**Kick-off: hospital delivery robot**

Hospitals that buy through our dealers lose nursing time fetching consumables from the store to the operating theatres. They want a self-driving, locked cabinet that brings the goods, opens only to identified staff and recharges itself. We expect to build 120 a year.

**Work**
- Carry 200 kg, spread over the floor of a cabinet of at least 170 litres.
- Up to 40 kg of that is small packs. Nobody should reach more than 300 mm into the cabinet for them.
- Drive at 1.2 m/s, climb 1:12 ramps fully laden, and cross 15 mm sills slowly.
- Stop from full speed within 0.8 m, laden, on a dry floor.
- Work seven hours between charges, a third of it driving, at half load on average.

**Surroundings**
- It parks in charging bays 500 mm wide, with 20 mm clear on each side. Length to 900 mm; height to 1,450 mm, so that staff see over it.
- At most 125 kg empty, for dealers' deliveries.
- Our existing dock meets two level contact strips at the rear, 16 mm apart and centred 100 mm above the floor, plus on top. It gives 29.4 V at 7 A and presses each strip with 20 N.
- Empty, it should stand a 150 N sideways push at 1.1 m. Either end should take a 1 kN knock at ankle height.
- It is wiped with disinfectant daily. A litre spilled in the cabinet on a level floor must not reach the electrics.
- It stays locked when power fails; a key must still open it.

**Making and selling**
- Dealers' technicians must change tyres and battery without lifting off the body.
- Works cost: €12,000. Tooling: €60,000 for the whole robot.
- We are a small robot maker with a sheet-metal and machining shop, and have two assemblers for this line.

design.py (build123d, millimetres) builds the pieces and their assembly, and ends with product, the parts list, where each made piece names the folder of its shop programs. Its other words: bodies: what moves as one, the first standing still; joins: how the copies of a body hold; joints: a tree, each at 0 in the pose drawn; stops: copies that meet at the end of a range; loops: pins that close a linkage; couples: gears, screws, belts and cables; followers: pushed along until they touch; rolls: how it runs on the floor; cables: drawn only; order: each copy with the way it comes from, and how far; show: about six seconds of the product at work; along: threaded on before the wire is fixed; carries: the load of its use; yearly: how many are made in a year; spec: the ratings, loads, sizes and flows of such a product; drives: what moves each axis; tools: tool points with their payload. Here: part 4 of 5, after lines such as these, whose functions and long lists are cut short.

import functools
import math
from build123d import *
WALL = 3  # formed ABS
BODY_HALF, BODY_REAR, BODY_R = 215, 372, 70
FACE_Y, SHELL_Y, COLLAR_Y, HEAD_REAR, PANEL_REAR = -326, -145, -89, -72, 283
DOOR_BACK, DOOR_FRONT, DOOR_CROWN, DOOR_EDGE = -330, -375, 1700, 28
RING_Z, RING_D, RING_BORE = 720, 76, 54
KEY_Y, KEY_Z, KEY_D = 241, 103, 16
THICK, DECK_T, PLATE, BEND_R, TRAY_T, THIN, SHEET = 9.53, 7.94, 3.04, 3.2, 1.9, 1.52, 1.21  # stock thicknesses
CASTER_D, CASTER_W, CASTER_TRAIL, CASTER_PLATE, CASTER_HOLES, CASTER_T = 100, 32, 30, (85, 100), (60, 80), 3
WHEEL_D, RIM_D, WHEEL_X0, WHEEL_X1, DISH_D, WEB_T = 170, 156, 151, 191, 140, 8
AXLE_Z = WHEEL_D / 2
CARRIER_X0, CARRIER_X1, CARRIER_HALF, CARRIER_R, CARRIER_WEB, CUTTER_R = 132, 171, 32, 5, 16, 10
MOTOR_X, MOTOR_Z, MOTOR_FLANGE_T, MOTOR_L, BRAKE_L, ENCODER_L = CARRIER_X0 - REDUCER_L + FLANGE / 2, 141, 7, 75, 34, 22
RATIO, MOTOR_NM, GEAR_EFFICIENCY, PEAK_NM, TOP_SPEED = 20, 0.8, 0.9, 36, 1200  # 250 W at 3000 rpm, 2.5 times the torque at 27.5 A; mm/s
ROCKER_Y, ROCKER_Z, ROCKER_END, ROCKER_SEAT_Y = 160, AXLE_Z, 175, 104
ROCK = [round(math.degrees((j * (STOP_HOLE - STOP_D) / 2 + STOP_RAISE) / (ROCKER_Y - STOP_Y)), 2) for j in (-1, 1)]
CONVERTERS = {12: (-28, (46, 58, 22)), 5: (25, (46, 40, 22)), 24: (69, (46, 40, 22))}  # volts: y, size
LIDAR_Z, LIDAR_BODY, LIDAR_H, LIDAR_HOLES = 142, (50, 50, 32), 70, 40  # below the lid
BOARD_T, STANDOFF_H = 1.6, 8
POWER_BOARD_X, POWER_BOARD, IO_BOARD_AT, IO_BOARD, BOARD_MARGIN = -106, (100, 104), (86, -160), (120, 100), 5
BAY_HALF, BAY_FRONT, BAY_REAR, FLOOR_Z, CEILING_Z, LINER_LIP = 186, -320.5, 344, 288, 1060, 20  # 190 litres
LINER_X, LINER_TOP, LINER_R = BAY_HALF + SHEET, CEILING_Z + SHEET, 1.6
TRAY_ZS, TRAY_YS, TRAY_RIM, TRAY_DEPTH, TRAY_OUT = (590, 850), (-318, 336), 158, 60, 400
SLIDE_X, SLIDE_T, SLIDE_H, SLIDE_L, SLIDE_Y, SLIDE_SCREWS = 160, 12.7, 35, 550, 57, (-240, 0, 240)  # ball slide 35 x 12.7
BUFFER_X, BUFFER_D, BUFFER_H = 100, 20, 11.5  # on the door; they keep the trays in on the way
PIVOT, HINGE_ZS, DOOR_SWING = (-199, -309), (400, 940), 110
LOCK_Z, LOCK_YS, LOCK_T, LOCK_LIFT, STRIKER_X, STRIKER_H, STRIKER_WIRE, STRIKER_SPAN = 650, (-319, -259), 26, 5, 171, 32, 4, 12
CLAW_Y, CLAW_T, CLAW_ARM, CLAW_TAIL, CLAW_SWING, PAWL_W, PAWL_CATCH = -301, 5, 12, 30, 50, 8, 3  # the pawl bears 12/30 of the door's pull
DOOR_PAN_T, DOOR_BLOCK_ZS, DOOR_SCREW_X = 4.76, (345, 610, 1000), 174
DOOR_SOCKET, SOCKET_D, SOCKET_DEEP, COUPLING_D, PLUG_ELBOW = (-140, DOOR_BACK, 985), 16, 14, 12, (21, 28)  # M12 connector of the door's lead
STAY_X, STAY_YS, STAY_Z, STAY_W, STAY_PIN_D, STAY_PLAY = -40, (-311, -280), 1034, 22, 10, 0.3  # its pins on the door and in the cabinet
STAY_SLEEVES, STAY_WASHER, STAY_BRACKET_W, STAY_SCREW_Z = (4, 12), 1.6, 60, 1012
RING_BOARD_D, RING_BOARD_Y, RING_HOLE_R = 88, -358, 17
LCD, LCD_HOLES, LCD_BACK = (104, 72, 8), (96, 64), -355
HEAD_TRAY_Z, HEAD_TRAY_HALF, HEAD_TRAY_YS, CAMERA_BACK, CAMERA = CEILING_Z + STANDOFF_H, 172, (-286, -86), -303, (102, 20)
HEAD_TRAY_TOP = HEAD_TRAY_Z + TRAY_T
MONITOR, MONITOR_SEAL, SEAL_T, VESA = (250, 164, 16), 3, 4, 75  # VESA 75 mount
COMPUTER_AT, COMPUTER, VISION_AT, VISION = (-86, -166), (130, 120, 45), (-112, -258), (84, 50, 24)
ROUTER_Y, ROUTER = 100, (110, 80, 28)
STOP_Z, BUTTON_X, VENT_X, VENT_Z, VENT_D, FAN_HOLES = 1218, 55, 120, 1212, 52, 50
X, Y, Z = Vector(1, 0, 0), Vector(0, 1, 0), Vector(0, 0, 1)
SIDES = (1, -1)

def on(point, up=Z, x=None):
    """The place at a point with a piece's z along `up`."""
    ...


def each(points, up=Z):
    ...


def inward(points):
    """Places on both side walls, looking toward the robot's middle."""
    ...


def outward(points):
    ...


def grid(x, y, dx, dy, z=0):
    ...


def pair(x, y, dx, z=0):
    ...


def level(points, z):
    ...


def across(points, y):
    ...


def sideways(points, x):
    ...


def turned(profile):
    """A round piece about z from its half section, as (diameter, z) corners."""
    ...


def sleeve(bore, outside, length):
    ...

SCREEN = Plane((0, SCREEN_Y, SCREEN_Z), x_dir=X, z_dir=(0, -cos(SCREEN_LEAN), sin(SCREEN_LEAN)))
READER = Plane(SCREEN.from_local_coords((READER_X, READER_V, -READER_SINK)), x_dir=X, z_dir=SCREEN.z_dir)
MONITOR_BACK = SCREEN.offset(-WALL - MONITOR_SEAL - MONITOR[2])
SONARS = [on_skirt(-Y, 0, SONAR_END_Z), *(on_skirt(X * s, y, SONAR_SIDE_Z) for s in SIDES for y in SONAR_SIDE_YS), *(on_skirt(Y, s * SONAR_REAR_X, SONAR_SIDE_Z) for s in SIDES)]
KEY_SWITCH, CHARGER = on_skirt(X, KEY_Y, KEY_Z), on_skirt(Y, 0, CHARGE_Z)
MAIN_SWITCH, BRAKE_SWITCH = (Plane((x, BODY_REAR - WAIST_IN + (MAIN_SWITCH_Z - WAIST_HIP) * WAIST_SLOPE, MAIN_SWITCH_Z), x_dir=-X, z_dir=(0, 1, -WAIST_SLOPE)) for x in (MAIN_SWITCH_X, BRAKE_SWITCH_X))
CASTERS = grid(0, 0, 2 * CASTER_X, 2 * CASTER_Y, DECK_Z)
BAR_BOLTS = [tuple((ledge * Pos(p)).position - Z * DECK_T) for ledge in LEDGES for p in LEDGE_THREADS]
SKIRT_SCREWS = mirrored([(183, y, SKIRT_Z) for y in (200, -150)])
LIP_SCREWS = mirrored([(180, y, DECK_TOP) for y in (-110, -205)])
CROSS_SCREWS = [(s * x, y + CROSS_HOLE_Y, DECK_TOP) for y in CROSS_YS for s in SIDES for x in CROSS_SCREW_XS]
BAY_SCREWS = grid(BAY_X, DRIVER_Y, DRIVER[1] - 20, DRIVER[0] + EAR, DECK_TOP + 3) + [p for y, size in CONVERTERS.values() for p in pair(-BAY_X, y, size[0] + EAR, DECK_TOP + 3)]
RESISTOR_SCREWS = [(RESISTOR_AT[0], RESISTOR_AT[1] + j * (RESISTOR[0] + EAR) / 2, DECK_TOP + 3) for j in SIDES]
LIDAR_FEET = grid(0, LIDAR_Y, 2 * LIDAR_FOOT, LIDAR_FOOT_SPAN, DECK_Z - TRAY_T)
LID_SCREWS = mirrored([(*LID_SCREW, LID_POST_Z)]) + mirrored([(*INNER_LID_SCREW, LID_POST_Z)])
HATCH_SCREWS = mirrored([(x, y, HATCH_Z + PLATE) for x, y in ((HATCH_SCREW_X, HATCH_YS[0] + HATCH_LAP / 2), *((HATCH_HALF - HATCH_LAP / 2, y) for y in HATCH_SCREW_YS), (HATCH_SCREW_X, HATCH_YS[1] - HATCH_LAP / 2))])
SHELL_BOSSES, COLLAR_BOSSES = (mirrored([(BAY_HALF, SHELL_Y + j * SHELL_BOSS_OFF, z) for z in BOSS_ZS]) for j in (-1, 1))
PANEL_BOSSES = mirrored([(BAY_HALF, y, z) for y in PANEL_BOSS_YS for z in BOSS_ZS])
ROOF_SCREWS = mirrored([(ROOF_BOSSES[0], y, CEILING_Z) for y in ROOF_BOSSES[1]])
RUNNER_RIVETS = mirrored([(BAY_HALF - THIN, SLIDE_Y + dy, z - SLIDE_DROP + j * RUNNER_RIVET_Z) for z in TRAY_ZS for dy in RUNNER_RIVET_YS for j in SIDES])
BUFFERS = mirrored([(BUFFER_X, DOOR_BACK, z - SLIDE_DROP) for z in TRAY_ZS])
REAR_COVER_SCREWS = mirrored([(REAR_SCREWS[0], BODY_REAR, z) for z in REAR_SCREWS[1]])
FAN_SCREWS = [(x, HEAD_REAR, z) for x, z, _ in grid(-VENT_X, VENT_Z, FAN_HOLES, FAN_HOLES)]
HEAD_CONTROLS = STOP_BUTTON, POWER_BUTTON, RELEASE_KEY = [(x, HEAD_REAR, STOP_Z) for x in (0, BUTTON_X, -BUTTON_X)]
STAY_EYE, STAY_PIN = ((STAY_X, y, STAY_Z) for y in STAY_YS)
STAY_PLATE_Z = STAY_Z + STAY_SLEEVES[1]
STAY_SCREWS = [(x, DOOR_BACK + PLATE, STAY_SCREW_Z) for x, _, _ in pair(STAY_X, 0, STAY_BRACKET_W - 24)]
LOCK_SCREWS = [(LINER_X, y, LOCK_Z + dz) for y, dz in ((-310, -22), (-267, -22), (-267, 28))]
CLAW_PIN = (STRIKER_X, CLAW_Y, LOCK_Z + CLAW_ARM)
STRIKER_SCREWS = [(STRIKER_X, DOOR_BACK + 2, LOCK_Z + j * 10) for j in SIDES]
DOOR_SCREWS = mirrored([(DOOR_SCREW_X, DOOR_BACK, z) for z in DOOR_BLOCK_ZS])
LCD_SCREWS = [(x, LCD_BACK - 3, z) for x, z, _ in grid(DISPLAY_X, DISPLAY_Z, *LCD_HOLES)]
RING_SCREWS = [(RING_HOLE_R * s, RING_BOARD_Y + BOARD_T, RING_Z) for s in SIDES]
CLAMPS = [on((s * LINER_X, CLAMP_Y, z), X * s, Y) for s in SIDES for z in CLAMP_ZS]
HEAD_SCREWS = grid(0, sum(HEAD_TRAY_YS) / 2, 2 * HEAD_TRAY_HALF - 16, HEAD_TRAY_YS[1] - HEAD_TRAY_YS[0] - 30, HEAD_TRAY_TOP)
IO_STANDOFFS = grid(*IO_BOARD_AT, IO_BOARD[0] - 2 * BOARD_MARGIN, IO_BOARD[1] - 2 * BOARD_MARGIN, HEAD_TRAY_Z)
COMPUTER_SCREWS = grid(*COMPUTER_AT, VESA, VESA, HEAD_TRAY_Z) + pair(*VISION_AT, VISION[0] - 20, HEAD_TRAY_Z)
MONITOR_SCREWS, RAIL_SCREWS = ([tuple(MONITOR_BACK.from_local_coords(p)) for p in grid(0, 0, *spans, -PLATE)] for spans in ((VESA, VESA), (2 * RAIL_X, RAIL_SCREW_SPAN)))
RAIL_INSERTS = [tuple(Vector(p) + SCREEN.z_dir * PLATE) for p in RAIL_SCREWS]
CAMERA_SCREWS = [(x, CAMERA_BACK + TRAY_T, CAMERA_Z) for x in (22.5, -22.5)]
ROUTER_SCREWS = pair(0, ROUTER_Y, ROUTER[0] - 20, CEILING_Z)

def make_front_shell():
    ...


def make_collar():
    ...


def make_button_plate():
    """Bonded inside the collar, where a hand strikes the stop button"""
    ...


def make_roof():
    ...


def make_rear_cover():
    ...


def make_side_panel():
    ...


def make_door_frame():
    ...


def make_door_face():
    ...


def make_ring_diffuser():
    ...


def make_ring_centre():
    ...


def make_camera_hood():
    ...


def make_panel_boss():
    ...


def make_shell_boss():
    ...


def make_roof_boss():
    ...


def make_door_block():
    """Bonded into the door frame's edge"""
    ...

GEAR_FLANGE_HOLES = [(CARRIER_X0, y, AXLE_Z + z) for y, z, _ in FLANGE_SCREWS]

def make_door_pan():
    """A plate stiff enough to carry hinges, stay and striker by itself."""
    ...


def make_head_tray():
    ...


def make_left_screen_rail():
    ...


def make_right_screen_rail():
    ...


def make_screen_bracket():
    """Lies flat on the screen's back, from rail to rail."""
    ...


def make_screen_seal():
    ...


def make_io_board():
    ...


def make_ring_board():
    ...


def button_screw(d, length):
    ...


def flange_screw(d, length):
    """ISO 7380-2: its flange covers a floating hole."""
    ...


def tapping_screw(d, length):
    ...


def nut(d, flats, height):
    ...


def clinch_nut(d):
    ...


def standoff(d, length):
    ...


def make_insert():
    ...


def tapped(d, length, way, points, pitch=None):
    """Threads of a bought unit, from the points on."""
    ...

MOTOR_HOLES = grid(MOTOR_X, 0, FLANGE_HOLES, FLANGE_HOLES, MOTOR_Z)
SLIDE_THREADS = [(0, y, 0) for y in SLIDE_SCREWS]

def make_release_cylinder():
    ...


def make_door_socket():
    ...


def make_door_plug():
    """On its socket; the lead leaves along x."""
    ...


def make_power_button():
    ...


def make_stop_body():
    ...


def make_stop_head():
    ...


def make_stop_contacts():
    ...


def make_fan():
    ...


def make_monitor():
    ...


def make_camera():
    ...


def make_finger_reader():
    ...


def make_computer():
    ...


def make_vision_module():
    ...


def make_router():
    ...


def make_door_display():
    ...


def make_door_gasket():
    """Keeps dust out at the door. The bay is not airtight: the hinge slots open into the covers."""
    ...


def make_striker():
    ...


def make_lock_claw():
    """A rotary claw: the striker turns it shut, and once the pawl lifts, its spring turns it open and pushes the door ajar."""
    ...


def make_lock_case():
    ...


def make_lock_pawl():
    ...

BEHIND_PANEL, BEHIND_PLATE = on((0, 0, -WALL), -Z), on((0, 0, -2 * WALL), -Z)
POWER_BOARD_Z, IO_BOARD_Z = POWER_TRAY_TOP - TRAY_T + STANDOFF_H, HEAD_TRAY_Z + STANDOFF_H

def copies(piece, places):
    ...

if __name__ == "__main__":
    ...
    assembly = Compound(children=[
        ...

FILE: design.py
        Pos(STAY_EYE) * sleeve(6.4, STAY_PIN_D, STAY_SLEEVES[0]),  # Stay eye sleeve-1
        Pos(STAY_PIN) * sleeve(6.4, STAY_PIN_D, STAY_SLEEVES[1]),  # Stay pin sleeve-1
        *copies(sleeve(6.4, 18, STAY_WASHER), each(level([STAY_EYE], STAY_Z + STAY_SLEEVES[0])) + each([STAY_PIN], -Z)),  # Stay washer
        *copies(button_screw(6, 12), each(level([STAY_EYE], STAY_Z + STAY_SLEEVES[0] + STAY_WASHER))),  # Stay eye screw

        *copies(button_screw(6, 20), each(level([STAY_PIN], STAY_Z - STAY_WASHER), -Z)),  # Stay pin screw
        *copies(clinch_nut(6), each(level([STAY_EYE], STAY_Z - PLATE), -Z) + each(level([STAY_PIN], STAY_PLATE_Z + PLATE))),  # Stay nut
        *copies(button_screw(5, 12), each(STAY_SCREWS, Y)),  # Stay bracket screw
        *copies(clinch_nut(5), each(across(STAY_SCREWS, DOOR_BACK - DOOR_PAN_T), -Y)),  # Stay bracket nut
        Location() * make_lock_case(),  # Lock case-1
        Location() * make_lock_pawl(),  # Lock pawl-1
        Location() * make_lock_claw(),  # Lock claw-1
        *copies(button_screw(4, 30), inward(sideways(LOCK_SCREWS, BAY_HALF - LOCK_T))),  # Lock screw
        *copies(clinch_nut(4), outward(LOCK_SCREWS)),  # Lock nut
        Location() * make_door_pan(),  # Door pan-1
        Location() * make_striker(),  # Striker-1
        *copies(button_screw(4, 10), each(STRIKER_SCREWS, Y)),  # Striker screw
        *copies(clinch_nut(4), each(across(STRIKER_SCREWS, DOOR_BACK - DOOR_PAN_T), -Y)),  # Striker nut
        Location() * make_door_gasket(),  # Door gasket-1
        *copies(turned([(0, 0), (BUFFER_D, 0), (BUFFER_D - 4, BUFFER_H), (0, BUFFER_H)]), each(BUFFERS, Y)),  # Tray buffer
        Location() * make_door_frame(),  # Door frame-1
        Location() * make_door_face(),  # Door face-1
        *copies(make_door_block(), [Pos(0, 0, z) * Rot(Y=turn) * Pos(0, 0, -DOOR_BLOCK_ZS[1]) for turn in (0, 180) for z in DOOR_BLOCK_ZS]),  # Door block
        *copies(tapping_screw(2.9, 16), each(DOOR_SCREWS, Y)),  # Door screw
        Location() * make_ring_diffuser(),  # Ring diffuser-1
        on((0, DOOR_FRONT + 2 * WALL + 0.2, RING_Z), -Y) * make_ring_centre(),  # Ring centre-1
        on((0, RING_BOARD_Y + BOARD_T, RING_Z), -Y, X) * make_ring_board(),  # Ring board-1
        *copies(tapping_screw(2.9, 9.5), each(RING_SCREWS, Y)),  # Ring screw
        *copies(standoff(3, DOOR_BACK - LCD_BACK), each(across(LCD_SCREWS, DOOR_BACK), -Y)),  # Display standoff
        Location() * make_door_display(),  # Door display-1
        *copies(button_screw(3, 8), each(LCD_SCREWS, -Y)),  # Display screw
        on(DOOR_SOCKET, Y) * make_door_socket(),  # Door socket-1
        on(Vector(DOOR_SOCKET) - Y * DOOR_PAN_T, -Y) * nut(SOCKET_D, 19, 3),  # Door socket nut-1
        on(DOOR_SOCKET, Y, -Z) * make_door_plug(),  # Door plug-1
        # head
        *copies(standoff(4, STANDOFF_H), each(level(HEAD_SCREWS, CEILING_Z))),  # Head standoff
        Location() * make_head_tray(),  # Head tray-1
        *copies(button_screw(4, 8), each(HEAD_SCREWS)),  # Head screw
        Pos(*COMPUTER_AT, HEAD_TRAY_TOP) * make_computer(),  # Computer-1
        Pos(*VISION_AT, HEAD_TRAY_TOP) * make_vision_module(),  # Vision module-1
        *copies(button_screw(4, 8), each(COMPUTER_SCREWS, -Z)),  # Computer screw
        *copies(standoff(3, STANDOFF_H), each(IO_STANDOFFS)),  # IO board standoff
        Pos(*IO_BOARD_AT, IO_BOARD_Z) * make_io_board(),  # IO board-1
        *copies(button_screw(3, 6), each(level(IO_STANDOFFS, IO_BOARD_Z + BOARD_T))),  # IO board screw
        Location() * make_camera(),  # Depth camera-1
        *copies(button_screw(3, 8), each(CAMERA_SCREWS, Y)),  # Camera screw
        Location() * make_left_screen_rail(),  # Left screen rail-1
        Location() * make_right_screen_rail(),  # Right screen rail-1
        *copies(make_insert(), each(RAIL_INSERTS, -SCREEN.z_dir)),  # Screen insert
        MONITOR_BACK.location * make_screen_bracket(),  # Screen bracket-1
        *copies(button_screw(4, 10), each(RAIL_SCREWS, -SCREEN.z_dir)),  # Screen bracket screw
        MONITOR_BACK.location * make_monitor(),  # Touchscreen-1
        *copies(button_screw(4, 8), each(MONITOR_SCREWS, -SCREEN.z_dir)),  # Screen screw
        MONITOR_BACK.offset(MONITOR[2]).location * make_screen_seal(),  # Screen seal-1
        Pos(0, ROUTER_Y, LINER_TOP) * make_router(),  # Router-1
        *copies(button_screw(4, 8), each(ROUTER_SCREWS, -Z)),  # Router screw
        # covers of the body
        Location() * make_front_shell(),  # Front shell-1
        Location() * make_camera_hood(),  # Camera hood-1
        READER.location * make_finger_reader(),  # Fingerprint reader-1
        Location() * make_collar(),  # Collar-1
        Location() * make_button_plate(),  # Button plate-1
        *copies(make_shell_boss(), outward(sideways(SHELL_BOSSES + COLLAR_BOSSES, LINER_X))),  # Shell boss
        *copies(make_insert(), inward(sideways(SHELL_BOSSES + COLLAR_BOSSES, LINER_X))),  # Shell insert
        *copies(flange_screw(4, 8), inward(SHELL_BOSSES + COLLAR_BOSSES)),  # Shell screw
        on(STOP_BUTTON, Y) * make_stop_body(),  # Stop button body-1
        on(STOP_BUTTON, Y) * make_stop_head(),  # Stop button head-1
        on(STOP_BUTTON, Y) * BEHIND_PLATE * nut(22, 27, 4),  # Stop button nut-1
        on(STOP_BUTTON, Y) * make_stop_contacts(),  # Stop button contacts-1
        on(POWER_BUTTON, Y) * make_power_button(),  # Power button-1
        on(POWER_BUTTON, Y) * BEHIND_PLATE * nut(22, 27, 4),  # Power button nut-1
        on(RELEASE_KEY, Y) * make_release_cylinder(),  # Release cylinder-1
        on(RELEASE_KEY, Y) * BEHIND_PLATE * nut(22, 27, 4),  # Release cylinder nut-1
        on((-VENT_X, HEAD_REAR - WALL, VENT_Z), -Y, X) * make_fan(),  # Fan-1
        *copies(tapping_screw(4.2, 13), each(FAN_SCREWS, Y)),  # Fan screw
        Location() * make_roof(),  # Roof-1
        *copies(make_roof_boss(), each(level(ROOF_SCREWS, LINER_TOP))),  # Roof boss
        *copies(make_insert(), each(level(ROOF_SCREWS, LINER_TOP), -Z)),  # Roof insert
        *copies(flange_screw(4, 8), each(ROOF_SCREWS, -Z)),  # Roof screw
        *copies(make_side_panel(), [Pos(s * (BODY_HALF - WALL / 2), 0, 0) for s in SIDES]),  # Side panel
        *copies(make_panel_boss(), outward(sideways(PANEL_BOSSES, LINER_X))),  # Panel boss
        *copies(make_insert(), inward(sideways(PANEL_BOSSES, LINER_X))),  # Panel insert
        *copies(flange_screw(4, 8), inward(PANEL_BOSSES)),  # Panel screw
        *copies(standoff(4, BODY_REAR - WALL - BAY_REAR), each(across(REAR_COVER_SCREWS, BAY_REAR), Y)),  # Rear standoff
        Location() * make_rear_cover(),  # Rear cover-1
        *copies(button_screw(4, 10), each(REAR_COVER_SCREWS, Y)),  # Rear cover screw
    ])


# ================================================================ product
def made(name, material, finish, **more):
    return {"folder": name.lower().replace(" ", "_"), "material": material, "finish": finish, **more}


def bought(name, material=None, finish=None, grams=None, **more):
    return {"bought": name, **({"material": material, "finish": finish, "grams": grams} if material else {}), **more}


def panel_thread(d, pitch=1):
    return [{"male": True, "d": d, "pitch": pitch, "from": [0, 0, -13], "to": [0, 0, -0.5]}]


def shank_thread(d, pitch, start, end):
    return [{"male": True, "d": d, "pitch": pitch, "from": [0, 0, -start], "to": [0, 0, -end]}]


CASTER_UNIT = "swivel castor, top plate 100 x 85, 100 x 32 crowned polyurethane, offset 30, 150 kg"
REDUCER_UNIT = "right-angle two-stage planetary gearbox 20:1, flange 60, keyed output shaft 14, 44 N m"
SLIDE_UNIT = "stainless ball-bearing drawer slide 35 x 12.7 x 550, travel 400, with out-stop and hold-in detent, 35 kg a pair"
MOTOR_UNIT = "brushless servo motor 24 V 250 W, 3000 rpm, 0.8 N m, flange 60, with 1.5 N m spring brake and its latching hand release, Hall sensors and encoder"
LOCK_UNIT = "solenoid rotary-claw lock 12 V 12 W, locked without power, 1500 N, with push-open spring, state switch and release lever"
KEY_UNIT = "key switch 16 mm, 24 V 3 A"
MAIN_UNIT = "rotary battery isolator switch 22 mm, 48 V 50 A"
BRAKE_UNIT = "panel key switch 22 mm, two positions, spring return, two NO contacts, 24 V 3 A"
RELEASE_UNIT = "key cylinder for a 22.3 hole that pulls a Bowden wire by 12, spring return"
SOCKET_UNIT = "M12 panel socket, 8 pins, front mount, M16 x 1.5 for panels to 6, 30 V 2 A"
STOP_UNIT = "mushroom emergency stop button for a 22.3 hole, twist release, two NC contacts, 24 V 3 A"
BUTTON_UNIT = "push button 22 mm, momentary, 24 V 2 A"
COVER_SCREW = bought("flanged button screw ISO 7380-2 M4 x 8, stainless", "stainless steel 304", "stainless steel", 1.6, threads=shank_thread(4, 0.7, 0, 8))

PIECES = {
    "Chassis pan": made("Chassis pan", "mild steel S235", "black paint"),
    "Front pan": made("Front pan", "mild steel S235", "black paint"),
    "Ballast bar": made("Ballast bar", "mild steel S235", "black paint"),
    "Ballast screw": bought("ISO7380 M8x16"),
    "Side plate": made("Side plate", "mild steel S235", "zinc steel"),
    "Side plate nut": bought("CLINCH M6"),
    "Side plate screw": bought("ISO7380 M6x12"),
    "Bumper ledge": made("Bumper ledge", "mild steel S235", "black paint"),
    "Cross member": made("Cross member", "mild steel S235", "black paint"),
    "Cheek": made("Cheek", "mild steel S235", "black paint"),
    "Battery tray": made("Battery tray", "mild steel S235", "black paint"),
    "Deck": made("Deck", "aluminium 6061-T6", "aluminium"),
    "Deck nut": bought("CLINCH M6"),
    "Deck screw": bought("ISO7380 M6x16"),
    "Riser": made("Riser", "free-cutting steel 11SMnPb30", "zinc steel"),
    "Front riser bolt": bought("ISO4762 M8x25"),
    "Rear riser bolt": bought("ISO4762 M8x25"),
    "Caster plate": bought(CASTER_UNIT, "zinc steel", "zinc steel", 290),
    "Caster fork": bought(CASTER_UNIT, "zinc steel", "zinc steel", 340),
    "Caster wheel": bought(CASTER_UNIT, "polyurethane on nylon", "grey plastic", 220),
    "Caster bolt": bought("ISO7380 M8x25"),
    "Caster nut": bought("ISO4032 M8"),
    "Rocker pin": made("Rocker pin", "steel C45", "blackened steel"),
    "Rocker screw": bought("ISO4762 M10x70"),
    "Bump stop": bought("polyurethane buffer sleeve 15.5 x 20 x 41, 90 Shore A", "rubber", "#c8962d plastic", 5.6),
    "Caster arm": made("Caster arm", "structural steel S355", "zinc steel"),
    "Caster arm screw": bought("ISO4762 M8x25"),
    "Left carrier": made("Left carrier", "aluminium 6061-T6", "aluminium"),
    "Right carrier": made("Right carrier", "aluminium 6061-T6", "aluminium"),
    "Pivot bush": bought("flanged composite bush 16 x 18 x 12, flange 24", "mild steel strip with sintered bronze and PTFE lining", "tin-plated steel", 6.3),
    "Bearing outer ring": bought("BEARING 6005"),
    "Bearing inner ring": bought("BEARING 6005"),
    "Outer spacer": made("Outer spacer", "mild steel S235", "blackened steel"),
    "Inner spacer": made("Inner spacer", "mild steel S235", "blackened steel"),
    "Axle": made("Axle", "steel C45", "blackened steel"),
    "Circlip": bought("shaft circlip DIN 471 25 x 1.2, groove 23.9 x 1.3", "spring steel", "blackened spring steel", 1.9, flexible=True),
    "Stub key": bought("round-ended shaft key 5 x 5 x 25, DIN 6885", "steel C45", "bright steel", 4.7),
    "Hair guard": made("Hair guard", "mild steel S235", "zinc steel"),
    "Reducer screw": bought("ISO4762 M5x50"),
    "Wheel hub": made("Wheel hub", "aluminium 6061-T6", "aluminium"),
    "Tyre": made("Tyre", "TPU", "dark grey plastic"),
    "Wheel screw": bought("ISO7380 M6x16"),
    "Reducer housing": bought(REDUCER_UNIT, "aluminium and steel", "aluminium", 1350, threads=tapped(5, 10, -X, GEAR_FLANGE_HOLES) + tapped(5, 10, -Z, MOTOR_HOLES)),
    "Reducer output": bought(REDUCER_UNIT, "steel", "steel", 430),
    "Reducer input": bought(REDUCER_UNIT, "steel", "steel", 120),
    "Motor stator": bought(MOTOR_UNIT, "aluminium, steel and copper", "black paint", 850),
    "Motor rotor": bought(MOTOR_UNIT, "steel and magnets", "steel", 380),
    "Motor brake": bought(MOTOR_UNIT, "steel and copper", "zinc steel", 400),
    "Motor encoder": bought(MOTOR_UNIT, "pa6", "black plastic", 70),
    "Motor screw": bought("ISO4762 M5x16"),
    "Battery": bought("lithium-ion battery pack 25.9 V 30 Ah, 60 A, with protection board, thermistor, gauge on CAN and its own charge port", "cells in a steel case", "#2d62b8 paint", 6500),
    "Battery strap": made("Battery strap", "aluminium 5052-H32", "aluminium"),
    "Battery pad": made("Battery pad", "foam", "black"),
    "Strap screw": bought("ISO7380 M5x8"),
    "Motor driver": bought("two-channel brushless servo driver 24 V, 2 x 15 A, 30 A peak, CAN, with separate logic supply, two-channel safe torque off, encoder outputs and braking chopper", "aluminium", "black paint", 450),
    "Converter 12 V": bought("DC-DC converter 24 V to 12 V, 8 A", "aluminium", "aluminium", 130),
    "Converter 5 V": bought("DC-DC converter 24 V to 5 V, 5 A", "aluminium", "aluminium", 80),
    "Converter 24 V": bought("DC-DC converter 18-36 V to 24 V regulated, 2.5 A", "aluminium", "aluminium", 80),
    "Braking resistor": bought("aluminium-clad braking resistor 2.2 ohm, 50 W, 1.2 kJ pulse", "aluminium", "aluminium", 45),
    "Bay screw": bought("ISO7380 M4x10"),
    "Lidar bracket": made("Lidar bracket", "aluminium 5052-H32", "aluminium"),
    "Lidar": bought("laser scanner 270 degrees, 20 m, 24 V 3.6 W, Ethernet, with switchable protective fields and two field outputs", "pc", "black plastic", 130, threads=tapped(3, 7, Z, pair(0, 0, LIDAR_HOLES))),
    "Lidar screw": bought("ISO7380 M3x8"),
    "Lidar foot screw": bought("ISO7380 M4x10"),
    "Power tray": made("Power tray", "aluminium 5052-H32", "aluminium"),
    "Tray spacer": bought("aluminium spacer 4.3 x 8 x 25", "aluminium", "aluminium", 2.4),
    "Power tray screw": bought("ISO7380 M4x35"),
    "Power board standoff": bought("STANDOFF M3x8"),
    "Power board": made("Power board", "FR4", "green"),
    "Power board screw": bought("ISO7380 M3x6"),
    "Rail nut": bought("CLINCH M4"),
    "DIN rail": bought("top-hat rail EN 60715 35 x 7.5, 210 long", "zinc steel", "zinc steel", 69),
    "Rail screw": bought("ISO7380 M4x6"),
    "Main fuse": bought("rail-clip fuse holder with 40 A fuse, 14 x 51", "pa6", "white plastic", 110),
    "Service fuse": bought("rail-clip fuse holder with 10 A fuse, 10 x 38", "pa6", "white plastic", 60),
    "Charge fuse": bought("rail-clip fuse holder with 10 A fuse, 10 x 38", "pa6", "white plastic", 60),
    "Contactor": bought("rail-clip DC contactor 63 A, coil 24 V 3 W, with mirror contact", "pa6", "grey plastic", 240),
    "Safety controller": bought("rail-clip configurable safety controller 24 V 5 W, for contacts, 8k2 safety edges, scanner fields and two encoders, with 2 A safe outputs and CAN", "pa6", "yellow plastic", 340),
    "Rail end stop": bought("screw end clamp for a 35 mm top-hat rail, 8 wide", "pa6", "grey plastic", 10),
    "Skirt": made("Skirt", "ABS", "white plastic"),
    "Skirt nut": bought("CLINCH M4"),
    "Skirt screw": bought("ISO7380 M4x8"),
    "Bumper": bought("self-adhesive rubber safety edge 23 x 10, 650 long, 8k2 end resistor", "rubber", "black rubber", 160),
    "Bumper bar": made("Bumper bar", "aluminium 6061-T6", "aluminium"),
    "Bumper bar bolt": bought("ISO7380 M8x16"),
    "Sonar bezel": made("Sonar bezel", "PA12", "white plastic"),
    "Sonar": bought("two-head ultrasonic range sensor 40 kHz, 5 V 15 mA, RS485", "abs", "black plastic", 16),
    "Key switch": bought(KEY_UNIT, "brass", "brass", 24, threads=panel_thread(KEY_D)),
    "Key switch nut": bought(KEY_UNIT, "brass", "brass", 3, threads=tapped(KEY_D, 3, Z, [(0, 0, 0)], 1)),
    "Contact block": made("Contact block", "PA12", "black plastic"),
    "Charge contact": made("Charge contact", "copper", "nickel"),
    "Contact screw": bought("ISO10642 M3x16"),
    "Contact nut": bought("ISO4032 M3"),
    "Base lid": made("Base lid", "ABS", "white plastic"),
    "Lid post": made("Lid post", "PA12", "white plastic"),
    "Left lid post": made("Left lid post", "PA12", "white plastic"),
    "Right lid post": made("Right lid post", "PA12", "white plastic"),
    "Lid foot": made("Lid foot", "PA12", "white plastic"),
    "Lid screw": bought("ISO4762 M4x30"),
    "Lid foot screw": bought("ISO4762 M4x10"),
    "Waist": made("Waist", "ABS", "white plastic"),
    "Waist screw": bought("ISO7380 M4x8"),
    "Left light lens": made("Left light lens", "resin", "#c4ffdf plastic"),
    "Right light lens": made("Right light lens", "resin", "#c4ffdf plastic"),
    "Strip board": made("Strip board", "FR4", "green"),
    "Strip screw": bought("TAPPING 2.9x9.5"),
    "Main switch": bought(MAIN_UNIT, "pa6", "red plastic", 60, threads=panel_thread(22)),
    "Main switch nut": bought(MAIN_UNIT, "pa6", "black plastic", 3, threads=tapped(22, 4, Z, [(0, 0, 0)], 1)),
    "Brake release switch": bought(BRAKE_UNIT, "pa6", "black plastic", 45, threads=panel_thread(22)),
    "Brake release switch nut": bought(BRAKE_UNIT, "pa6", "black plastic", 3, threads=tapped(22, 4, Z, [(0, 0, 0)], 1)),
    "Sill": made("Sill", "mild steel S235", "black paint"),
    "Joist": made("Joist", "mild steel S235", "black paint"),
    "Pillar": made("Pillar", "mild steel S235", "black paint"),
    "Header": made("Header", "mild steel S235", "black paint"),
    "Waist tab": made("Waist tab", "mild steel S235", "black paint"),
    "Waist nut": bought("CLINCH M4"),
    "Rivet nut": bought("blind rivet nut M5, flat head, sheet 0.5-3, steel", "zinc steel", "zinc steel", 1.6, threads=tapped(5, 5.5, -Z, [(0, 0, -6.4)])),
    "Frame bolt": bought("ISO4762 M8x20"),
    "Jamb": made("Jamb", "stainless steel 304", "stainless steel"),
    "Liner floor": made("Liner floor", "stainless steel 304", "stainless steel"),
    "Floor hatch": made("Floor hatch", "stainless steel 304", "stainless steel"),
    "Floor upstand": made("Floor upstand", "stainless steel 304", "stainless steel"),
    "Hatch seal": made("Hatch seal", "silicone", "grey rubber"),
    "Hatch plug": bought("blind grommet for a 25 hole, 3 mm sheet", "silicone", "grey rubber", 3.5),
    "Hatch nut": bought("closed-end blind rivet nut M4, reduced head, sheet 2-3.5, stainless", "stainless steel 304", "stainless steel", 1.8, threads=tapped(4, 9, -Z, [(0, 0, -5)])),
    "Hatch screw": bought("ISO10642 M4x16"),
    "Liner ceiling": made("Liner ceiling", "stainless steel 304", "stainless steel"),
    "Left liner wall": made("Left liner wall", "stainless steel 304", "stainless steel"),
    "Right liner wall": made("Right liner wall", "stainless steel 304", "stainless steel"),
    "Liner back": made("Liner back", "stainless steel 304", "stainless steel"),
    "Liner shim": bought("slotted shim 16 x 24 for M5, laminated, 3 thick, peeled to fit", "stainless steel 304", "stainless steel", 7),
    "Liner screw": bought("flanged button screw ISO 7380-2 M5 x 18, stainless", "stainless steel 304", "stainless steel", 3.9, threads=shank_thread(5, 0.8, 0, 18)),
    "Back rivet": bought("stainless blind rivet 4 x 6, dome, grip 1 to 2.5", "stainless steel 304", "stainless steel", 1.1, set=True),
    "Runner": made("Runner", "stainless steel 304", "stainless steel"),
    "Slide channel": bought(SLIDE_UNIT, "stainless steel 304", "stainless steel", 340, threads=tapped(4, 3, Z, SLIDE_THREADS)),
    "Slide bar": bought(SLIDE_UNIT, "stainless steel 304", "stainless steel", 260, threads=tapped(4, 3, -Z, level(SLIDE_THREADS, SLIDE_T))),
    "Slide screw": bought("ISO7380 M4x6"),
    "Tray screw": bought("ISO7380 M4x6"),
    "Runner rivet": bought("stainless blind rivet 4 x 8, dome, grip 2.5 to 4.5", "stainless steel 304", "stainless steel", 1.2, set=True),
    "Tray": made("Tray", "stainless steel 304", "stainless steel"),
    "Grommet": bought("split cable grommet, hole 20, bore 8", "rubber", "black rubber", 2),
    "Cable clamp": bought("self-adhesive harness clamp with latching lid, 24 x 20 inside", "pa6", "white plastic", 1.6),
    "Speaker": bought("boxed loudspeaker 80 x 80 x 20, 8 ohm, 5 W", "abs", "black plastic", 95),
    "Speaker screw": bought("TAPPING 4.2x13"),
    "Hinge post": made("Hinge post", "stainless steel 304", "stainless steel"),
    "Hinge block": made("Hinge block", "aluminium 6061-T6", "aluminium"),
    "Hinge arm": made("Hinge arm", "aluminium 6061-T6", "aluminium"),
    "Hinge bush": bought("flanged plain bush 6 x 8 x 8, flange 12, plastic", "filled pa6 with solid lubricant", "dark grey plastic", 0.35),
    "Hinge pin": bought("headed bearing pin 6 f8, grip 60, grooved for a DIN 6799 clip, stainless", "stainless steel 304", "stainless steel", 15),
    "Hinge clip": bought("DIN6799 4"),
    "Hinge screw": bought("ISO7380 M5x16"),
    "Arm screw": bought("ISO7380 M5x20"),
    "Arm nut": bought("CLINCH M5"),
    "Stay": made("Stay", "stainless steel 304", "stainless steel"),
    "Stay bracket": made("Stay bracket", "stainless steel 304", "stainless steel"),
    "Stay plate": made("Stay plate", "stainless steel 304", "stainless steel"),
    "Stay eye sleeve": bought("steel spacer 6.4 x 10 x 4, stainless", "stainless steel 304", "stainless steel", 1.5),
    "Stay pin sleeve": bought("steel spacer 6.4 x 10 x 12, stainless", "stainless steel 304", "stainless steel", 4.4),
    "Stay washer": bought("large or penny washer ISO7093 M6, 18 x 1.6, zinc steel", "zinc steel", "zinc steel", 2.8),
    "Stay eye screw": bought("ISO7380 M6x12"),
    "Stay pin screw": bought("ISO7380 M6x20"),
    "Stay nut": bought("CLINCH M6"),
    "Stay bracket screw": bought("ISO7380 M5x12"),
    "Stay bracket nut": bought("CLINCH M5"),
    "Lock case": bought(LOCK_UNIT, "zinc steel", "zinc steel", 260),
    "Lock pawl": bought(LOCK_UNIT, "stainless steel 304", "stainless steel", 14),
    "Lock claw": bought(LOCK_UNIT, "stainless steel 420", "stainless steel", 16),
    "Lock screw": bought("ISO7380 M4x30"),
    "Lock nut": bought("CLINCH M4"),
    "Door pan": made("Door pan", "aluminium 6061-T6", "aluminium"),
    "Striker": bought("U-bolt striker 4 mm on a plate, for a rotary-claw lock", "stainless steel 304", "stainless steel", 16),
    "Striker screw": bought("ISO7380 M4x10"),
    "Striker nut": bought("CLINCH M4"),
    "Door gasket": bought("self-adhesive silicone lip seal 7 x 5, 2240 long", "silicone", "grey rubber", 26),
    "Tray buffer": bought("self-adhesive rubber buffer 20 x 11.5", "rubber", "grey rubber", 3.4),
    "Door frame": made("Door frame", "ABS", "#a9abad paint"),
    "Door face": made("Door face", "acrylic", "white plastic"),
    "Door block": made("Door block", "PA12", "white plastic"),
    "Door screw": bought("TAPPING 2.9x16"),
    "Ring diffuser": made("Ring diffuser", "resin", "#7dffb0 plastic"),
    "Ring centre": made("Ring centre", "acrylic", "white plastic"),
    "Ring board": made("Ring board", "FR4", "green"),
    "Ring screw": bought("TAPPING 2.9x9.5"),
    "Display standoff": bought("STANDOFF M3x25"),
    "Door display": bought("LCD module 4 inch, serial, 5 V 0.2 A", "glass", "#f4f0ff plastic", 70),
    "Display screw": bought("ISO7380 M3x8"),
    "Door socket": bought(SOCKET_UNIT, "brass", "nickel", 16, threads=panel_thread(SOCKET_D, 1.5) + shank_thread(COUPLING_D, 1, -11, -2)),
    "Door socket nut": bought(SOCKET_UNIT, "brass", "nickel", 3, threads=tapped(SOCKET_D, 3, Z, [(0, 0, 0)], 1.5)),
    "Door plug": bought("M12 angled plug, 8 pins, moulded on its lead", "pa6", "black plastic", 14, threads=tapped(COUPLING_D, 9.5, Z, [(0, 0, 2)], 1)),
    "Head standoff": bought("STANDOFF M4x8"),
    "Head tray": made("Head tray", "aluminium 5052-H32", "aluminium"),
    "Head screw": bought("ISO7380 M4x8"),
    "Computer": bought("industrial PC 12 V 25 W, finned case, with inertial unit and CAN, VESA 75", "aluminium", "dark grey paint", 900, threads=tapped(4, 8, Z, grid(0, 0, VESA, VESA))),
    "Vision module": bought("vision processor module 5 V 10 W, USB and Ethernet", "aluminium", "aluminium", 140, threads=tapped(4, 8, Z, pair(0, 0, VISION[0] - 20))),
    "Computer screw": bought("ISO7380 M4x8"),
    "IO board standoff": bought("STANDOFF M3x8"),
    "IO board": made("IO board", "FR4", "green"),
    "IO board screw": bought("ISO7380 M3x6"),
    "Depth camera": bought("stereo depth camera 102 x 20, USB, 5 V 2 W", "aluminium", "black paint", 70, threads=tapped(3, 8, -Y, across(CAMERA_SCREWS, CAMERA_BACK))),
    "Camera screw": bought("ISO7380 M3x8"),
    "Left screen rail": made("Left screen rail", "PA12", "white plastic"),
    "Right screen rail": made("Right screen rail", "PA12", "white plastic"),
    "Screen insert": bought("INSERT M4x8"),
    "Screen bracket": made("Screen bracket", "aluminium 5052-H32", "aluminium"),
    "Screen bracket screw": bought("ISO7380 M4x10"),
    "Touchscreen": bought("touch panel computer 10.1 inch, 12 V 8 W, VESA 75", "glass", "#eef5ff plastic", 750, threads=tapped(4, 8, Z, grid(0, 0, VESA, VESA))),
    "Screen screw": bought("ISO7380 M4x8"),
    "Screen seal": made("Screen seal", "foam", "black"),
    "Router": bought("Wi-Fi, mobile and door-radio router 12 V 4 W, with two antennas", "aluminium", "black paint", 260, threads=tapped(4, 8, Z, pair(0, 0, ROUTER[0] - 20))),
    "Router screw": bought("ISO7380 M4x8"),
    "Front shell": made("Front shell", "ABS", "white plastic"),
    "Camera hood": made("Camera hood", "PA12", "white plastic"),
    "Fingerprint reader": bought("fingerprint reader module 5 V 60 mA, serial", "abs", "black plastic", 20),
    "Collar": made("Collar", "ABS", "white plastic"),
    "Button plate": made("Button plate", "ABS", "white plastic"),
    "Shell boss": made("Shell boss", "ABS", "white plastic"),
    "Shell insert": bought("INSERT M4x8"),
    "Shell screw": COVER_SCREW,
    "Stop button body": bought(STOP_UNIT, "pa6", "yellow plastic", 14, threads=panel_thread(22)),
    "Stop button head": bought(STOP_UNIT, "pa6", "red plastic", 14),
    "Stop button nut": bought(STOP_UNIT, "pa6", "grey plastic", 4, threads=tapped(22, 4, Z, [(0, 0, 0)], 1)),
    "Stop button contacts": bought(STOP_UNIT, "pa6", "grey plastic", 28),
    "Power button": bought(BUTTON_UNIT, "stainless steel 304", "stainless steel", 28, threads=panel_thread(22)),
    "Power button nut": bought(BUTTON_UNIT, "brass", "nickel", 6, threads=tapped(22, 4, Z, [(0, 0, 0)], 1)),
    "Release cylinder": bought(RELEASE_UNIT, "brass", "nickel", 85, threads=panel_thread(22)),
    "Release cylinder nut": bought(RELEASE_UNIT, "brass", "nickel", 6, threads=tapped(22, 4, Z, [(0, 0, 0)], 1)),
    "Fan": bought("axial fan 60 mm, 12 V 1.6 W, 28 m3/h", "pbt", "black plastic", 41),
    "Fan screw": bought("TAPPING 4.2x13"),
    "Roof": made("Roof", "ABS", "white plastic"),
    "Roof boss": made("Roof boss", "ABS", "white plastic"),
    "Roof insert": bought("INSERT M4x8"),
    "Roof screw": COVER_SCREW,
    "Side panel": made("Side panel", "ABS", "white plastic"),
    "Panel boss": made("Panel boss", "ABS", "white plastic"),
    "Panel insert": bought("INSERT M4x8"),
    "Panel screw": COVER_SCREW,
    "Rear standoff": bought("STANDOFF M4x25"),
    "Rear cover": made("Rear cover", "ABS", "white plastic"),
    "Rear cover screw": bought("ISO7380 M4x10"),
}


def n(name, *numbers):
    """Copies by number; a single range gives them all."""
    return [f"{name}-{k}" for item in numbers or (1,) for k in (item if isinstance(item, range) else [item])]


def every(name, count):
    return n(name, range(1, (count if isinstance(count, int) else len(count)) + 1))


def share(name, k, count):
    """The k-th run of `count` copies: those of one side, or of one hinge."""
    return n(name, range((k - 1) * count + 1, k * count + 1))


def put(names, way=None, travel=40, **more):
    return {"put": [names] if isinstance(names, str) else names, **({"from": list(way), "travel": travel} if way is not None else {}), **more}


def group(name, steps, way=None, travel=40, **more):
    return [{"group": name, "steps": steps}, put("@" + name, way, travel, **more)]


def from_sides(name, count, sign, travel=40, skip=0):
    """Copies on the left and on the right, put from outside (sign 1) or from within (-1)."""
    return [put(share(name, skip + k, count), X * s * sign, travel) for k, s in HANDS]


def joined(how, these, those):
    """Each of these to its fellow in those, or all of them to one copy."""
    return [[a, b, how] for a, b in zip(these, [those] * len(these) if isinstance(those, str) else those)]


HANDS = ((1, 1), (2, -1))  # copy number and side: left, right
HAND = {1: "left", 2: "right"}
CORNERS = ("left rear", "left front", "right rear", "right front")
SWITCHGEAR = ["Rail end stop-1", "Charge fuse-1", "Main fuse-1", "Service fuse-1", *every("Contactor", 2), "Safety controller-1", "Rail end stop-2"]
PANS, SCREEN_RAILS = ["Chassis pan-1", "Front pan-1"], ["Left screen rail-1", "Right screen rail-1"]
CARRIERS = {1: "Left carrier-1", 2: "Right carrier-1"}
LID_POSTS = [*every("Lid post", 2), "Left lid post-1", "Right lid post-1", *every("Lid foot", 2)]
LINER = ["Liner floor-1", "Liner ceiling-1", "Left liner wall-1", "Right liner wall-1"]

BODIES = {"chassis": ["Chassis pan-1"]}
JOINTS, STOPS, COUPLES, DRIVES, JOINS = [], [], [], [], []
for k, s in HANDS:
    carrier, wheel, motor = (f"{HAND[k]} {part}" for part in ("carrier", "wheel", "rotor"))
    BODIES[carrier] = [CARRIERS[k], *(f"{name}-{k}" for name in ("Caster arm", "Hair guard", "Reducer housing", "Motor stator", "Motor brake", "Motor encoder"))]
    BODIES[carrier] += share("Pivot bush", k, 2) + share("Outer spacer", k, 2) + share("Bearing outer ring", k, 2) + share("Reducer screw", k, 4) + share("Motor screw", k, 4) + share("Caster arm screw", k, 4)
    BODIES[carrier] += n("Caster plate", 2 * k - 1) + share("Caster bolt", 2 * k - 1, 4) + share("Caster nut", 2 * k - 1, 4)
    BODIES[wheel] = [f"{name}-{k}" for name in ("Axle", "Inner spacer", "Circlip", "Stub key", "Wheel hub", "Tyre", "Reducer output")]
    BODIES[wheel] += share("Bearing inner ring", k, 2) + share("Wheel screw", k, 4)
    BODIES[motor] = [f"Motor rotor-{k}", f"Reducer input-{k}"]
    rocker = f"{HAND[k]} suspension"  # above 0 the wheel follows a dip in the floor, and the rear caster rises
    JOINTS += [{"name": rocker, "type": "hinge", "on": "chassis", "moves": carrier, "at": [s * WHEEL_X0, ROCKER_Y, ROCKER_Z], "axis": [1, 0, 0], "range": ROCK, "holds_by": "load"},
               {"name": wheel, "type": "hinge", "on": carrier, "moves": wheel, "at": [s * CARRIER_X1, 0, AXLE_Z], "axis": [1, 0, 0]},
               {"name": motor, "type": "hinge", "on": carrier, "moves": motor, "at": [s * MOTOR_X, 0, MOTOR_Z], "axis": [0, 0, s]}]
    STOPS += [{"joint": rocker, "at": end, "between": [CARRIERS[k], f"Bump stop-{k}"]} for end in ROCK]
    COUPLES += [{"follows": motor, "drive": wheel, "ratio": RATIO, "between": [f"Reducer input-{k}", f"Reducer output-{k}"], "unit": True}]
    DRIVES += [{"joint": wheel, "by": [f"Motor stator-{k}", f"Motor rotor-{k}"], "rated": MOTOR_NM * RATIO * GEAR_EFFICIENCY, "peak": PEAK_NM, "speed": round(math.degrees(TOP_SPEED / AXLE_Z)), "brake": True}]
    JOINS += joined("press", share("Pivot bush", k, 2), CARRIERS[k])  # sold oversize for an H7 bore, drawn at the bore's size
    JOINS += joined("press", share("Bearing inner ring", k, 2), f"Axle-{k}")  # the outer rings slide in; they and their spacers lie between the gearbox's spigot and the hair guard
    JOINS += [[f"Tyre-{k}", f"Wheel hub-{k}", "overmould"], [f"Circlip-{k}", f"Axle-{k}", "snap"]]

for k, (corner, (x, y, z)) in enumerate(zip(CORNERS, CASTERS), 1):
    BODIES[f"{corner} fork"], BODIES[f"{corner} caster"] = n("Caster fork", k), n("Caster wheel", k)
    JOINTS += [{"name": f"{corner} swivel", "type": "hinge", "on": corner.replace("rear", "carrier") if y > 0 else "chassis", "moves": f"{corner} fork", "at": [x, y, z], "axis": [0, 0, 1]},
               {"name": f"{corner} caster", "type": "hinge", "on": f"{corner} fork", "moves": f"{corner} caster", "at": [x, y + CASTER_TRAIL, CASTER_D / 2], "axis": [1, 0, 0]}]
BODIES["door"] = [*(name + "-1" for name in ("Door pan", "Striker", "Door gasket", "Door frame", "Door face", "Ring diffuser", "Ring centre", "Ring board", "Door display")), *every("Tray buffer", 4),
                  *every("Hinge arm", 2), *every("Hinge bush", 4), *every("Arm screw", 4), *every("Arm nut", 4), *every("Striker screw", 2), *every("Door block", 6), *every("Door screw", 6),
                  *every("Ring screw", 2), *every("Display standoff", 4), *every("Display screw", 4), *every("Striker nut", 2), *every("Stay bracket screw", 2), *every("Stay bracket nut", 2),
                  *(name + "-1" for name in ("Stay bracket", "Stay nut", "Stay eye sleeve", "Stay washer", "Stay eye screw", "Door socket", "Door socket nut", "Door plug"))]
BODIES.update({"stay": n("Stay"), "pawl": n("Lock pawl"), "claw": n("Lock claw"), "stop button": n("Stop button head")})
TRAYS = ("lower tray", "upper tray")
for k, tray in enumerate(TRAYS, 1):
    BODIES[tray] = n("Tray", k) + share("Slide bar", k, 2) + share("Tray screw", k, 6)
    STOPS += [{"joint": tray, "at": end, "between": [f"Slide bar-{2 * k}", f"Slide channel-{2 * k}"]} for end in (0, TRAY_OUT)]
# The springs of pawl and claw, and the stop button's spring and twist latch, lie inside those units.
JOINTS += [{"name": "lock", "type": "slide", "on": "chassis", "moves": "pawl", "at": list(CLAW_PIN), "axis": [0, 0, 1], "range": [0, LOCK_LIFT]},
           {"name": "claw", "type": "hinge", "on": "chassis", "moves": "claw", "at": list(CLAW_PIN), "axis": [-1, 0, 0], "range": [0, CLAW_SWING]},
           {"name": "door", "type": "hinge", "on": "chassis", "moves": "door", "at": [*PIVOT, sum(HINGE_ZS) / 2], "axis": [0, 0, -1], "range": [0, DOOR_SWING], "after": {"lock": LOCK_LIFT}},
           {"name": "stay", "type": "hinge", "on": "door", "moves": "stay", "at": list(STAY_EYE), "axis": [0, 0, 1]},
           *({"name": tray, "type": "slide", "on": "chassis", "moves": tray, "at": [0, 0, z], "axis": [0, -1, 0], "range": [0, TRAY_OUT], "after": {"lock": LOCK_LIFT, "door": DOOR_SWING}}
             for tray, z in zip(TRAYS, TRAY_ZS)),
           {"name": "stop button", "type": "slide", "on": "chassis", "moves": "stop button", "at": list(STOP_BUTTON), "axis": [0, -1, 0], "range": [0, 5]}]
STOPS += [{"joint": "door", "at": DOOR_SWING, "between": ["Stay-1", "Stay pin sleeve-1"]}]
FOLLOWERS = [{"joint": "claw", "between": ["Lock claw-1", "Striker-1"], "toward": 1}]
LOOPS = [{"between": ["stay", "chassis"], "type": "slot", "along": [0, 1, 0], "at": list(STAY_PIN), "axis": [0, 0, 1]}]
DRIVES += [{"joint": "lock", "by": ["Lock case-1", "Lock pawl-1"], "rated": 6, "peak": 30, "speed": 80}]

JOINS += [
    # MIG fillets on chassis and frame, TIG seams on the liner
    *joined("weld", ["Cross member-3", *every("Cheek", 2), "Battery tray-1"], PANS[0]), *joined("weld", every("Cheek", 2), "Cross member-3"),
    *joined("weld", every("Cross member", 2), PANS[1]), *joined("weld", every("Bumper ledge", 2), n("Cross member", 3, 1)),
    *(j for k, _ in HANDS for j in joined("weld", every("Joist", 2) + share("Pillar", k, 2) + share("Waist tab", k, 2), f"Sill-{k}") + joined("weld", every("Header", 2), share("Pillar", k, 2))),
    *joined("weld", [*LINER, "Stay plate-1"], "Jamb-1"), ["Floor upstand-1", "Liner floor-1", "weld"], *joined("weld", ["Liner ceiling-1", "Hinge post-1"], "Stay plate-1"),
    *joined("weld", ["Right liner wall-1", "Liner floor-1", "Jamb-1"], "Hinge post-1"), *(j for wall in LINER[2:] for j in joined("weld", LINER[:2], wall)),
    # Every screw in a metal thread goes in with medium thread locker, which is not listed here
    *joined("press", every("Skirt nut", SKIRT_SCREWS), PANS * 2), *(j for k, pan in enumerate(PANS * 2, 1) for j in joined("press", share("Side plate nut", k, 4), pan)),
    *joined("press", every("Waist nut", 4), every("Waist tab", 4)),
    *joined("crimp", every("Hatch nut", HATCH_SCREWS), "Liner floor-1"), *joined("press", every("Lock nut", 3), "Left liner wall-1"), *joined("press", every("Stay nut", 2), ["Stay bracket-1", "Stay plate-1"]),
    *joined("press", every("Deck nut", 4), PANS[1]), *(j for k in (1, 2, 3) for j in joined("press", share("Deck nut", k + 1, 4), f"Cross member-{k}")),
    *(j for name, count in (("Shell", 8), ("Roof", 4), ("Panel", 8)) for j in joined("press", every(name + " insert", count), every(name + " boss", count))),
    *joined("crimp", every("Rivet nut", 8), [f"Pillar-{k // 2 + 1}" for k in range(8)]),
    *joined("press", every("Power board standoff", 4) + every("Rail nut", 2), "Power tray-1"),
    *joined("press", every("Head standoff", 4), "Liner ceiling-1"), *joined("press", every("Rear standoff", 4), "Liner back-1"),
    *joined("press", every("IO board standoff", 4), "Head tray-1"), *(j for k, rail in enumerate(SCREEN_RAILS, 1) for j in joined("press", share("Screen insert", k, 2), rail)),
    *joined("press", every("Arm nut", 4) + every("Striker nut", 2) + every("Stay bracket nut", 2) + every("Display standoff", 4), "Door pan-1"),
    *joined("press", every("Hinge bush", 4), n("Hinge arm", 1, 1, 2, 2)), *joined("snap", every("Hinge clip", 2), every("Hinge pin", 2)),
    *joined("clamp", SWITCHGEAR, "DIN rail-1"),  # by their own sprung latches, and the end stops by a screw each
    # bonded to the covers
    *joined("glue", [*every("Sonar bezel", SONARS), *every("Bumper", 2), *every("Bumper bar", 2), "Contact block-1"], "Skirt-1"), *joined("glue", every("Sonar", SONARS), every("Sonar bezel", SONARS)),
    *joined("glue", LID_POSTS, "Base lid-1"), *joined("glue", ["Left light lens-1", "Right light lens-1"], "Waist-1"),
    *joined("glue", [*share("Shell boss", 1, 4), *SCREEN_RAILS, "Camera hood-1", "Fingerprint reader-1"], "Front shell-1"), *joined("glue", [*share("Shell boss", 2, 4), "Button plate-1"], "Collar-1"),
    *joined("glue", every("Roof boss", 4), "Roof-1"), *(j for k, _ in HANDS for j in joined("glue", share("Panel boss", k, 4), f"Side panel-{k}")),
    *joined("glue", ["Door face-1", *every("Door block", 6)], "Door frame-1"), ["Ring diffuser-1", "Door face-1", "glue"], ["Ring centre-1", "Ring diffuser-1", "glue"],
    ["Liner back-1", "Floor upstand-1", "glue"],  # bedded on silicone sealant, which also runs up the riveted seams
    *joined("glue", ["Door gasket-1", *every("Tray buffer", 4)], "Door pan-1"), ["Screen seal-1", "Touchscreen-1", "glue"], ["Battery pad-1", "Battery strap-1", "glue"],
    *joined("glue", every("Cable clamp", CLAMPS), [LINER[2]] * 3 + [LINER[3]] * 3),
]


def caster(k):
    """Bolted under a plate; each nut goes in sideways, past the wheel."""
    nuts = share("Caster nut", k, 4)
    return [put([f"Caster {part}-{k}" for part in ("plate", "fork", "wheel")], -Z), put(share("Caster bolt", k, 4), Z),
            *(put(pair_of, path=[[0, 0, -15], [s * 40, 0, 0]]) for pair_of, s in ((nuts[:2], 1), (nuts[2:], -1)))]


def drive_module(k, s):
    """It goes in from below, and its wheel from the side. For a new tyre the robot is jacked up under its pans, and only skirt and side plate come off."""
    out, (first, second) = X * s, (n("Bearing outer ring", j) + n("Bearing inner ring", j) for j in (2 * k, 2 * k - 1))
    spindle = [put(f"Axle-{k}"), put(f"Hair guard-{k}", -out, 50), put(first, -out, 50), put([f"Inner spacer-{k}", f"Outer spacer-{2 * k - 1}"], -out, 40), put(second, -out, 30), put(f"Circlip-{k}", -out, 20)]
    module = group(f"{HAND[k]} drive", [
        put(CARRIERS[k]), put(f"Pivot bush-{2 * k - 1}", out, 20), put(f"Pivot bush-{2 * k}", -out, 20), *group(f"{HAND[k]} spindle", spindle, out, 60),
        put(f"Outer spacer-{2 * k}", -out), *group(f"{HAND[k]} gearbox", [put([f"Reducer {part}-{k}" for part in ("housing", "output", "input")]), put(f"Stub key-{k}", Z, 20)], -out, 45), put(share("Reducer screw", k, 4), out, 70),
        put([f"Motor {part}-{k}" for part in ("stator", "rotor", "brake", "encoder")], Z, 45), put(share("Motor screw", k, 4), Z, 140),
    ], -Z, 250)
    wheel = group(f"{HAND[k]} tyred wheel", [put(f"Wheel hub-{k}"), put(f"Tyre-{k}", in_place="poured")], out, 60)
    return [*module, put(f"Bump stop-{k}", out, 80), put(share("Rocker pin", k, 2), out, 80), put(share("Rocker screw", k, 2), out, 90),
            *group(f"{HAND[k]} caster arm", [put(f"Caster arm-{k}"), *caster(2 * k - 1)], Z, 150), put(share("Caster arm screw", k, 4), Z),
            *wheel, put(share("Wheel screw", k, 4), out), put(f"Side plate-{k}", out), put(share("Side plate screw", k, 8), out)]


def cross_member(k, ledge, way, travel):
    steps = [put(f"Cross member-{k}"), put(share("Deck nut", k + 1, 4), -Z, 100)]
    return group(f"cross member {k}", steps + ([put(f"Bumper ledge-{ledge}", Y if k == 3 else -Y)] if ledge else []), way, travel)


def pan_nuts(k):
    """Those of the rear pan (1) or the front one (2), on the left and on the right."""
    return [step for j, s in ((k, 1), (k + 2, -1)) for step in (put(share("Side plate nut", j, 4), -X * s, 20), put(f"Skirt nut-{j}", path=[[0, 0, 8], [-s * 30, 0, 0], [0, 0, 100]]))]


def hinge(k):
    arm = [put(f"Hinge arm-{k}"), put(f"Hinge bush-{2 * k - 1}", Z, 15), put(f"Hinge bush-{2 * k}", -Z, 15)]
    return [put(f"Hinge block-{k}", -X), put(share("Hinge screw", k, 4), X), *group(f"arm {k}", arm, path=[[120, 0, 0], [0, -120, 0]]), put(f"Hinge pin-{k}", Z, 70), put(f"Hinge clip-{k}", -Y, 20)]


def bosses(name, numbers, way, travel=40):
    """Each with its insert, onto the inside of a cover."""
    return [put(n(name + " boss", numbers), way, travel), put(n(name + " insert", numbers), way, 15)]


def through_panel(name, plane):
    return [put(f"{name}-1", plane.z_dir, 60), put(f"{name} nut-1", -plane.z_dir, 50)]


ORDER = [
    # chassis, drives and casters
    put(PANS[0]), *pan_nuts(1), *cross_member(3, 1, Z, 100), put([*every("Cheek", 2), "Battery tray-1"], Z, 100),
    *group("deck with casters", [put("Deck-1"), *caster(2), *caster(4)], Z, 150),
    *group("front pan", [put(PANS[1]), *(put(share("Deck nut", k, 2), path=[[0, 0, -12], [-s * 60, 0, 0], [0, 0, 60]]) for k, s in HANDS), *pan_nuts(2),
                         *cross_member(2, None, Y, 60), *cross_member(1, 2, -Y, 100),
                         put("Ballast bar-1", Z, 100), put(every("Ballast screw", 2), -Z)], -Z, 150),
    put(every("Deck screw", LIP_SCREWS + CROSS_SCREWS), Z), put(every("Riser", 4), Z), put(every("Front riser bolt", 2) + every("Rear riser bolt", 2), -Z, 100),
    *drive_module(1, 1), *drive_module(2, -1),
    put(["Motor driver-1", "Braking resistor-1", *(f"Converter {volts} V-1" for volts in CONVERTERS)], Z, 150), put(every("Bay screw", BAY_SCREWS + RESISTOR_SCREWS), Z, 100),
    # battery, lidar and switchgear
    put("Battery-1", Z, 240), *group("padded strap", [put("Battery strap-1"), put("Battery pad-1", -Z, 140)], Z, 170), put(every("Strap screw", 2), Z),
    *group("lidar on its bracket", [put("Lidar bracket-1"), put("Lidar-1", Z), put(every("Lidar screw", 2), -Z, 50)], -Z, 220), put(every("Lidar foot screw", LIDAR_FEET), -Z),
    put(every("Tray spacer", 4), Z),
    *group("switchgear", [
        put("Power tray-1"), put(every("Power board standoff", 4) + every("Rail nut", 2), -Z, 20), put("Power board-1", Z), put(every("Power board screw", 4), Z),
        put("DIN rail-1", Z), put(every("Rail screw", 2), Z), *(put(copy, X, 220) for copy in SWITCHGEAR)], Z, 170),
    put(every("Power tray screw", 4), Z, 130),
    # covers of the base
    *group("skirt with sensors", [
        put("Skirt-1"), put(every("Bumper bar", 2), Z, 100), *(put(f"{name}-{k}", -plane.z_dir, 25) for k, plane in enumerate(SONARS, 1) for name in ("Sonar bezel", "Sonar")),
        *through_panel("Key switch", KEY_SWITCH), put("Contact block-1", -CHARGER.z_dir), put(every("Charge contact", 2), CHARGER.z_dir),
        put(every("Contact screw", 4), CHARGER.z_dir), put(every("Contact nut", 4), -CHARGER.z_dir), put("Bumper-1", -Y, 180), put("Bumper-2", Y, 180)], -Z, 160),
    put(every("Skirt screw", SKIRT_SCREWS) + every("Bumper bar bolt", BAR_BOLTS), -Z),
    *group("lid with posts", [put("Base lid-1"), put(LID_POSTS, -Z, 80)], Z, 200), put(every("Lid screw", LID_SCREWS) + every("Lid foot screw", 2), Z, 90),
    *group("waist with lights", [
        put("Waist-1"), put("Left light lens-1", -X), put("Right light lens-1", X), *from_sides("Strip board", 1, -1), *from_sides("Strip screw", 2, -1),
        *through_panel("Main switch", MAIN_SWITCH), *through_panel("Brake release switch", BRAKE_SWITCH)], Z, 140),
    # frame and liner
    *group("frame", [
        put("Sill-1"), put(every("Joist", 2), -X), put("Sill-2", -X), put(every("Waist tab", 4), -Z), *from_sides("Waist nut", 2, -1), put(every("Pillar", 4), Z), put(every("Header", 2), Z),
        *from_sides("Rivet nut", 4, -1)], Z, 100),
    put(every("Frame bolt", 4), Z, 60), *from_sides("Waist screw", 2, 1),
    *group("liner", [put(LINER[0]), put("Floor upstand-1", Y), put(LINER[2:], Z), put(LINER[1], Z), put(every("Head standoff", 4), -Z, 20), put(every("Lock nut", 3), X, 20),
                     put("Hinge post-1", -Y, 100), *group("stay plate", [put("Stay plate-1"), put("Stay nut-2", Z, 20)], -Y, 100), put("Jamb-1", -Y)], -Y, 700),
    put(every("Liner shim", 8), Z), *from_sides("Liner screw", 4, -1), put(every("Hatch nut", HATCH_SCREWS), Z),
    *(step for k, s in enumerate(SIDES * 2, 1) for step in group(f"runner {k}", [
        put(f"Runner-{k}"), put([f"Slide channel-{k}", f"Slide bar-{k}"], -X * s), put(share("Slide screw", k, 3), X * s)], path=[[-s * 60, 0, 0], [0, -700, 0]])),
    *from_sides("Runner rivet", len(RUNNER_RIVETS) // 2, -1),
    put("Grommet-1", -X), put("Grommet-2", X), *from_sides("Cable clamp", 3, 1), *from_sides("Speaker", 1, 1), *from_sides("Speaker screw", 4, -1),
    *hinge(1), *hinge(2), put(["Lock case-1", "Lock pawl-1", "Lock claw-1"], path=[[-120, 0, 0], [0, -160, 0]]), put(every("Lock screw", 3), -X),
    # head
    *group("head", [
        put("Head tray-1"), put(every("IO board standoff", 4), -Z, 20), put("IO board-1", Z), put(every("IO board screw", 4), Z), put("Depth camera-1", -Y), put(every("Camera screw", 2), Y),
        put(["Computer-1", "Vision module-1"], Z, 60), put(every("Computer screw", 6), -Z)], Z, 60),
    put(every("Head screw", 4), Z), put("Router-1", Z), put(every("Router screw", 2), -Z),
    # covers of the body, screwed from the cargo bay
    *group("roof with bosses", [put("Roof-1"), *bosses("Roof", range(1, 5), -Z, 100)], Z, 240), put(every("Roof screw", 4), -Z),
    *group("collar with buttons", [
        put("Collar-1"), put("Button plate-1", -Y, 90), *bosses("Shell", range(5, 7), -X), *bosses("Shell", range(7, 9), X), put(["Stop button body-1", "Stop button head-1"], Y), put("Stop button nut-1", -Y, 90), put("Stop button contacts-1", -Y, 80),
        *through_panel("Power button", Plane.XZ.reverse()), *through_panel("Release cylinder", Plane.XZ.reverse()), put("Fan-1", -Y, 80), put(every("Fan screw", 4), Y)], Z, 1050),
    *from_sides("Shell screw", 2, -1, skip=2),
    *group("front shell with fittings", [
        put("Front shell-1"), *bosses("Shell", range(1, 3), -X), *bosses("Shell", range(3, 5), X), put("Camera hood-1", -Y), put(["Fingerprint reader-1", *SCREEN_RAILS], -SCREEN.z_dir),
        put(every("Screen insert", RAIL_INSERTS), -SCREEN.z_dir, 15),
        *group("screen", [put("Screen bracket-1"), put("Touchscreen-1", SCREEN.z_dir), put(every("Screen screw", 4), -SCREEN.z_dir, 20), put("Screen seal-1", SCREEN.z_dir)], -SCREEN.z_dir, 180),
        put(every("Screen bracket screw", RAIL_SCREWS), -SCREEN.z_dir, 20)], -Y, 260),
    *from_sides("Shell screw", 2, -1),
    *(step for k, s in HANDS for step in group(f"{HAND[k]} panel", [put(f"Side panel-{k}"), *bosses("Panel", range(4 * k - 3, 4 * k + 1), -X * s)], X * s, 60)), *from_sides("Panel screw", 4, -1),
    # hatch, trays and door; the back closes last
    put("Hatch seal-1", path=[[0, 0, 40], [0, -700, 0]]), *group("hatch", [put("Floor hatch-1"), put("Hatch plug-1", Z)], path=[[0, 0, 40], [0, -700, 0]]), put(every("Hatch screw", HATCH_SCREWS), Z),
    put(every("Tray", 2), -Y, 700), *(put(share("Tray screw", k, 3), path=[[-s * 40, 0, 0], [0, 0, 70], [0, -700, 0]]) for k, s in enumerate(SIDES * 2, 1)),
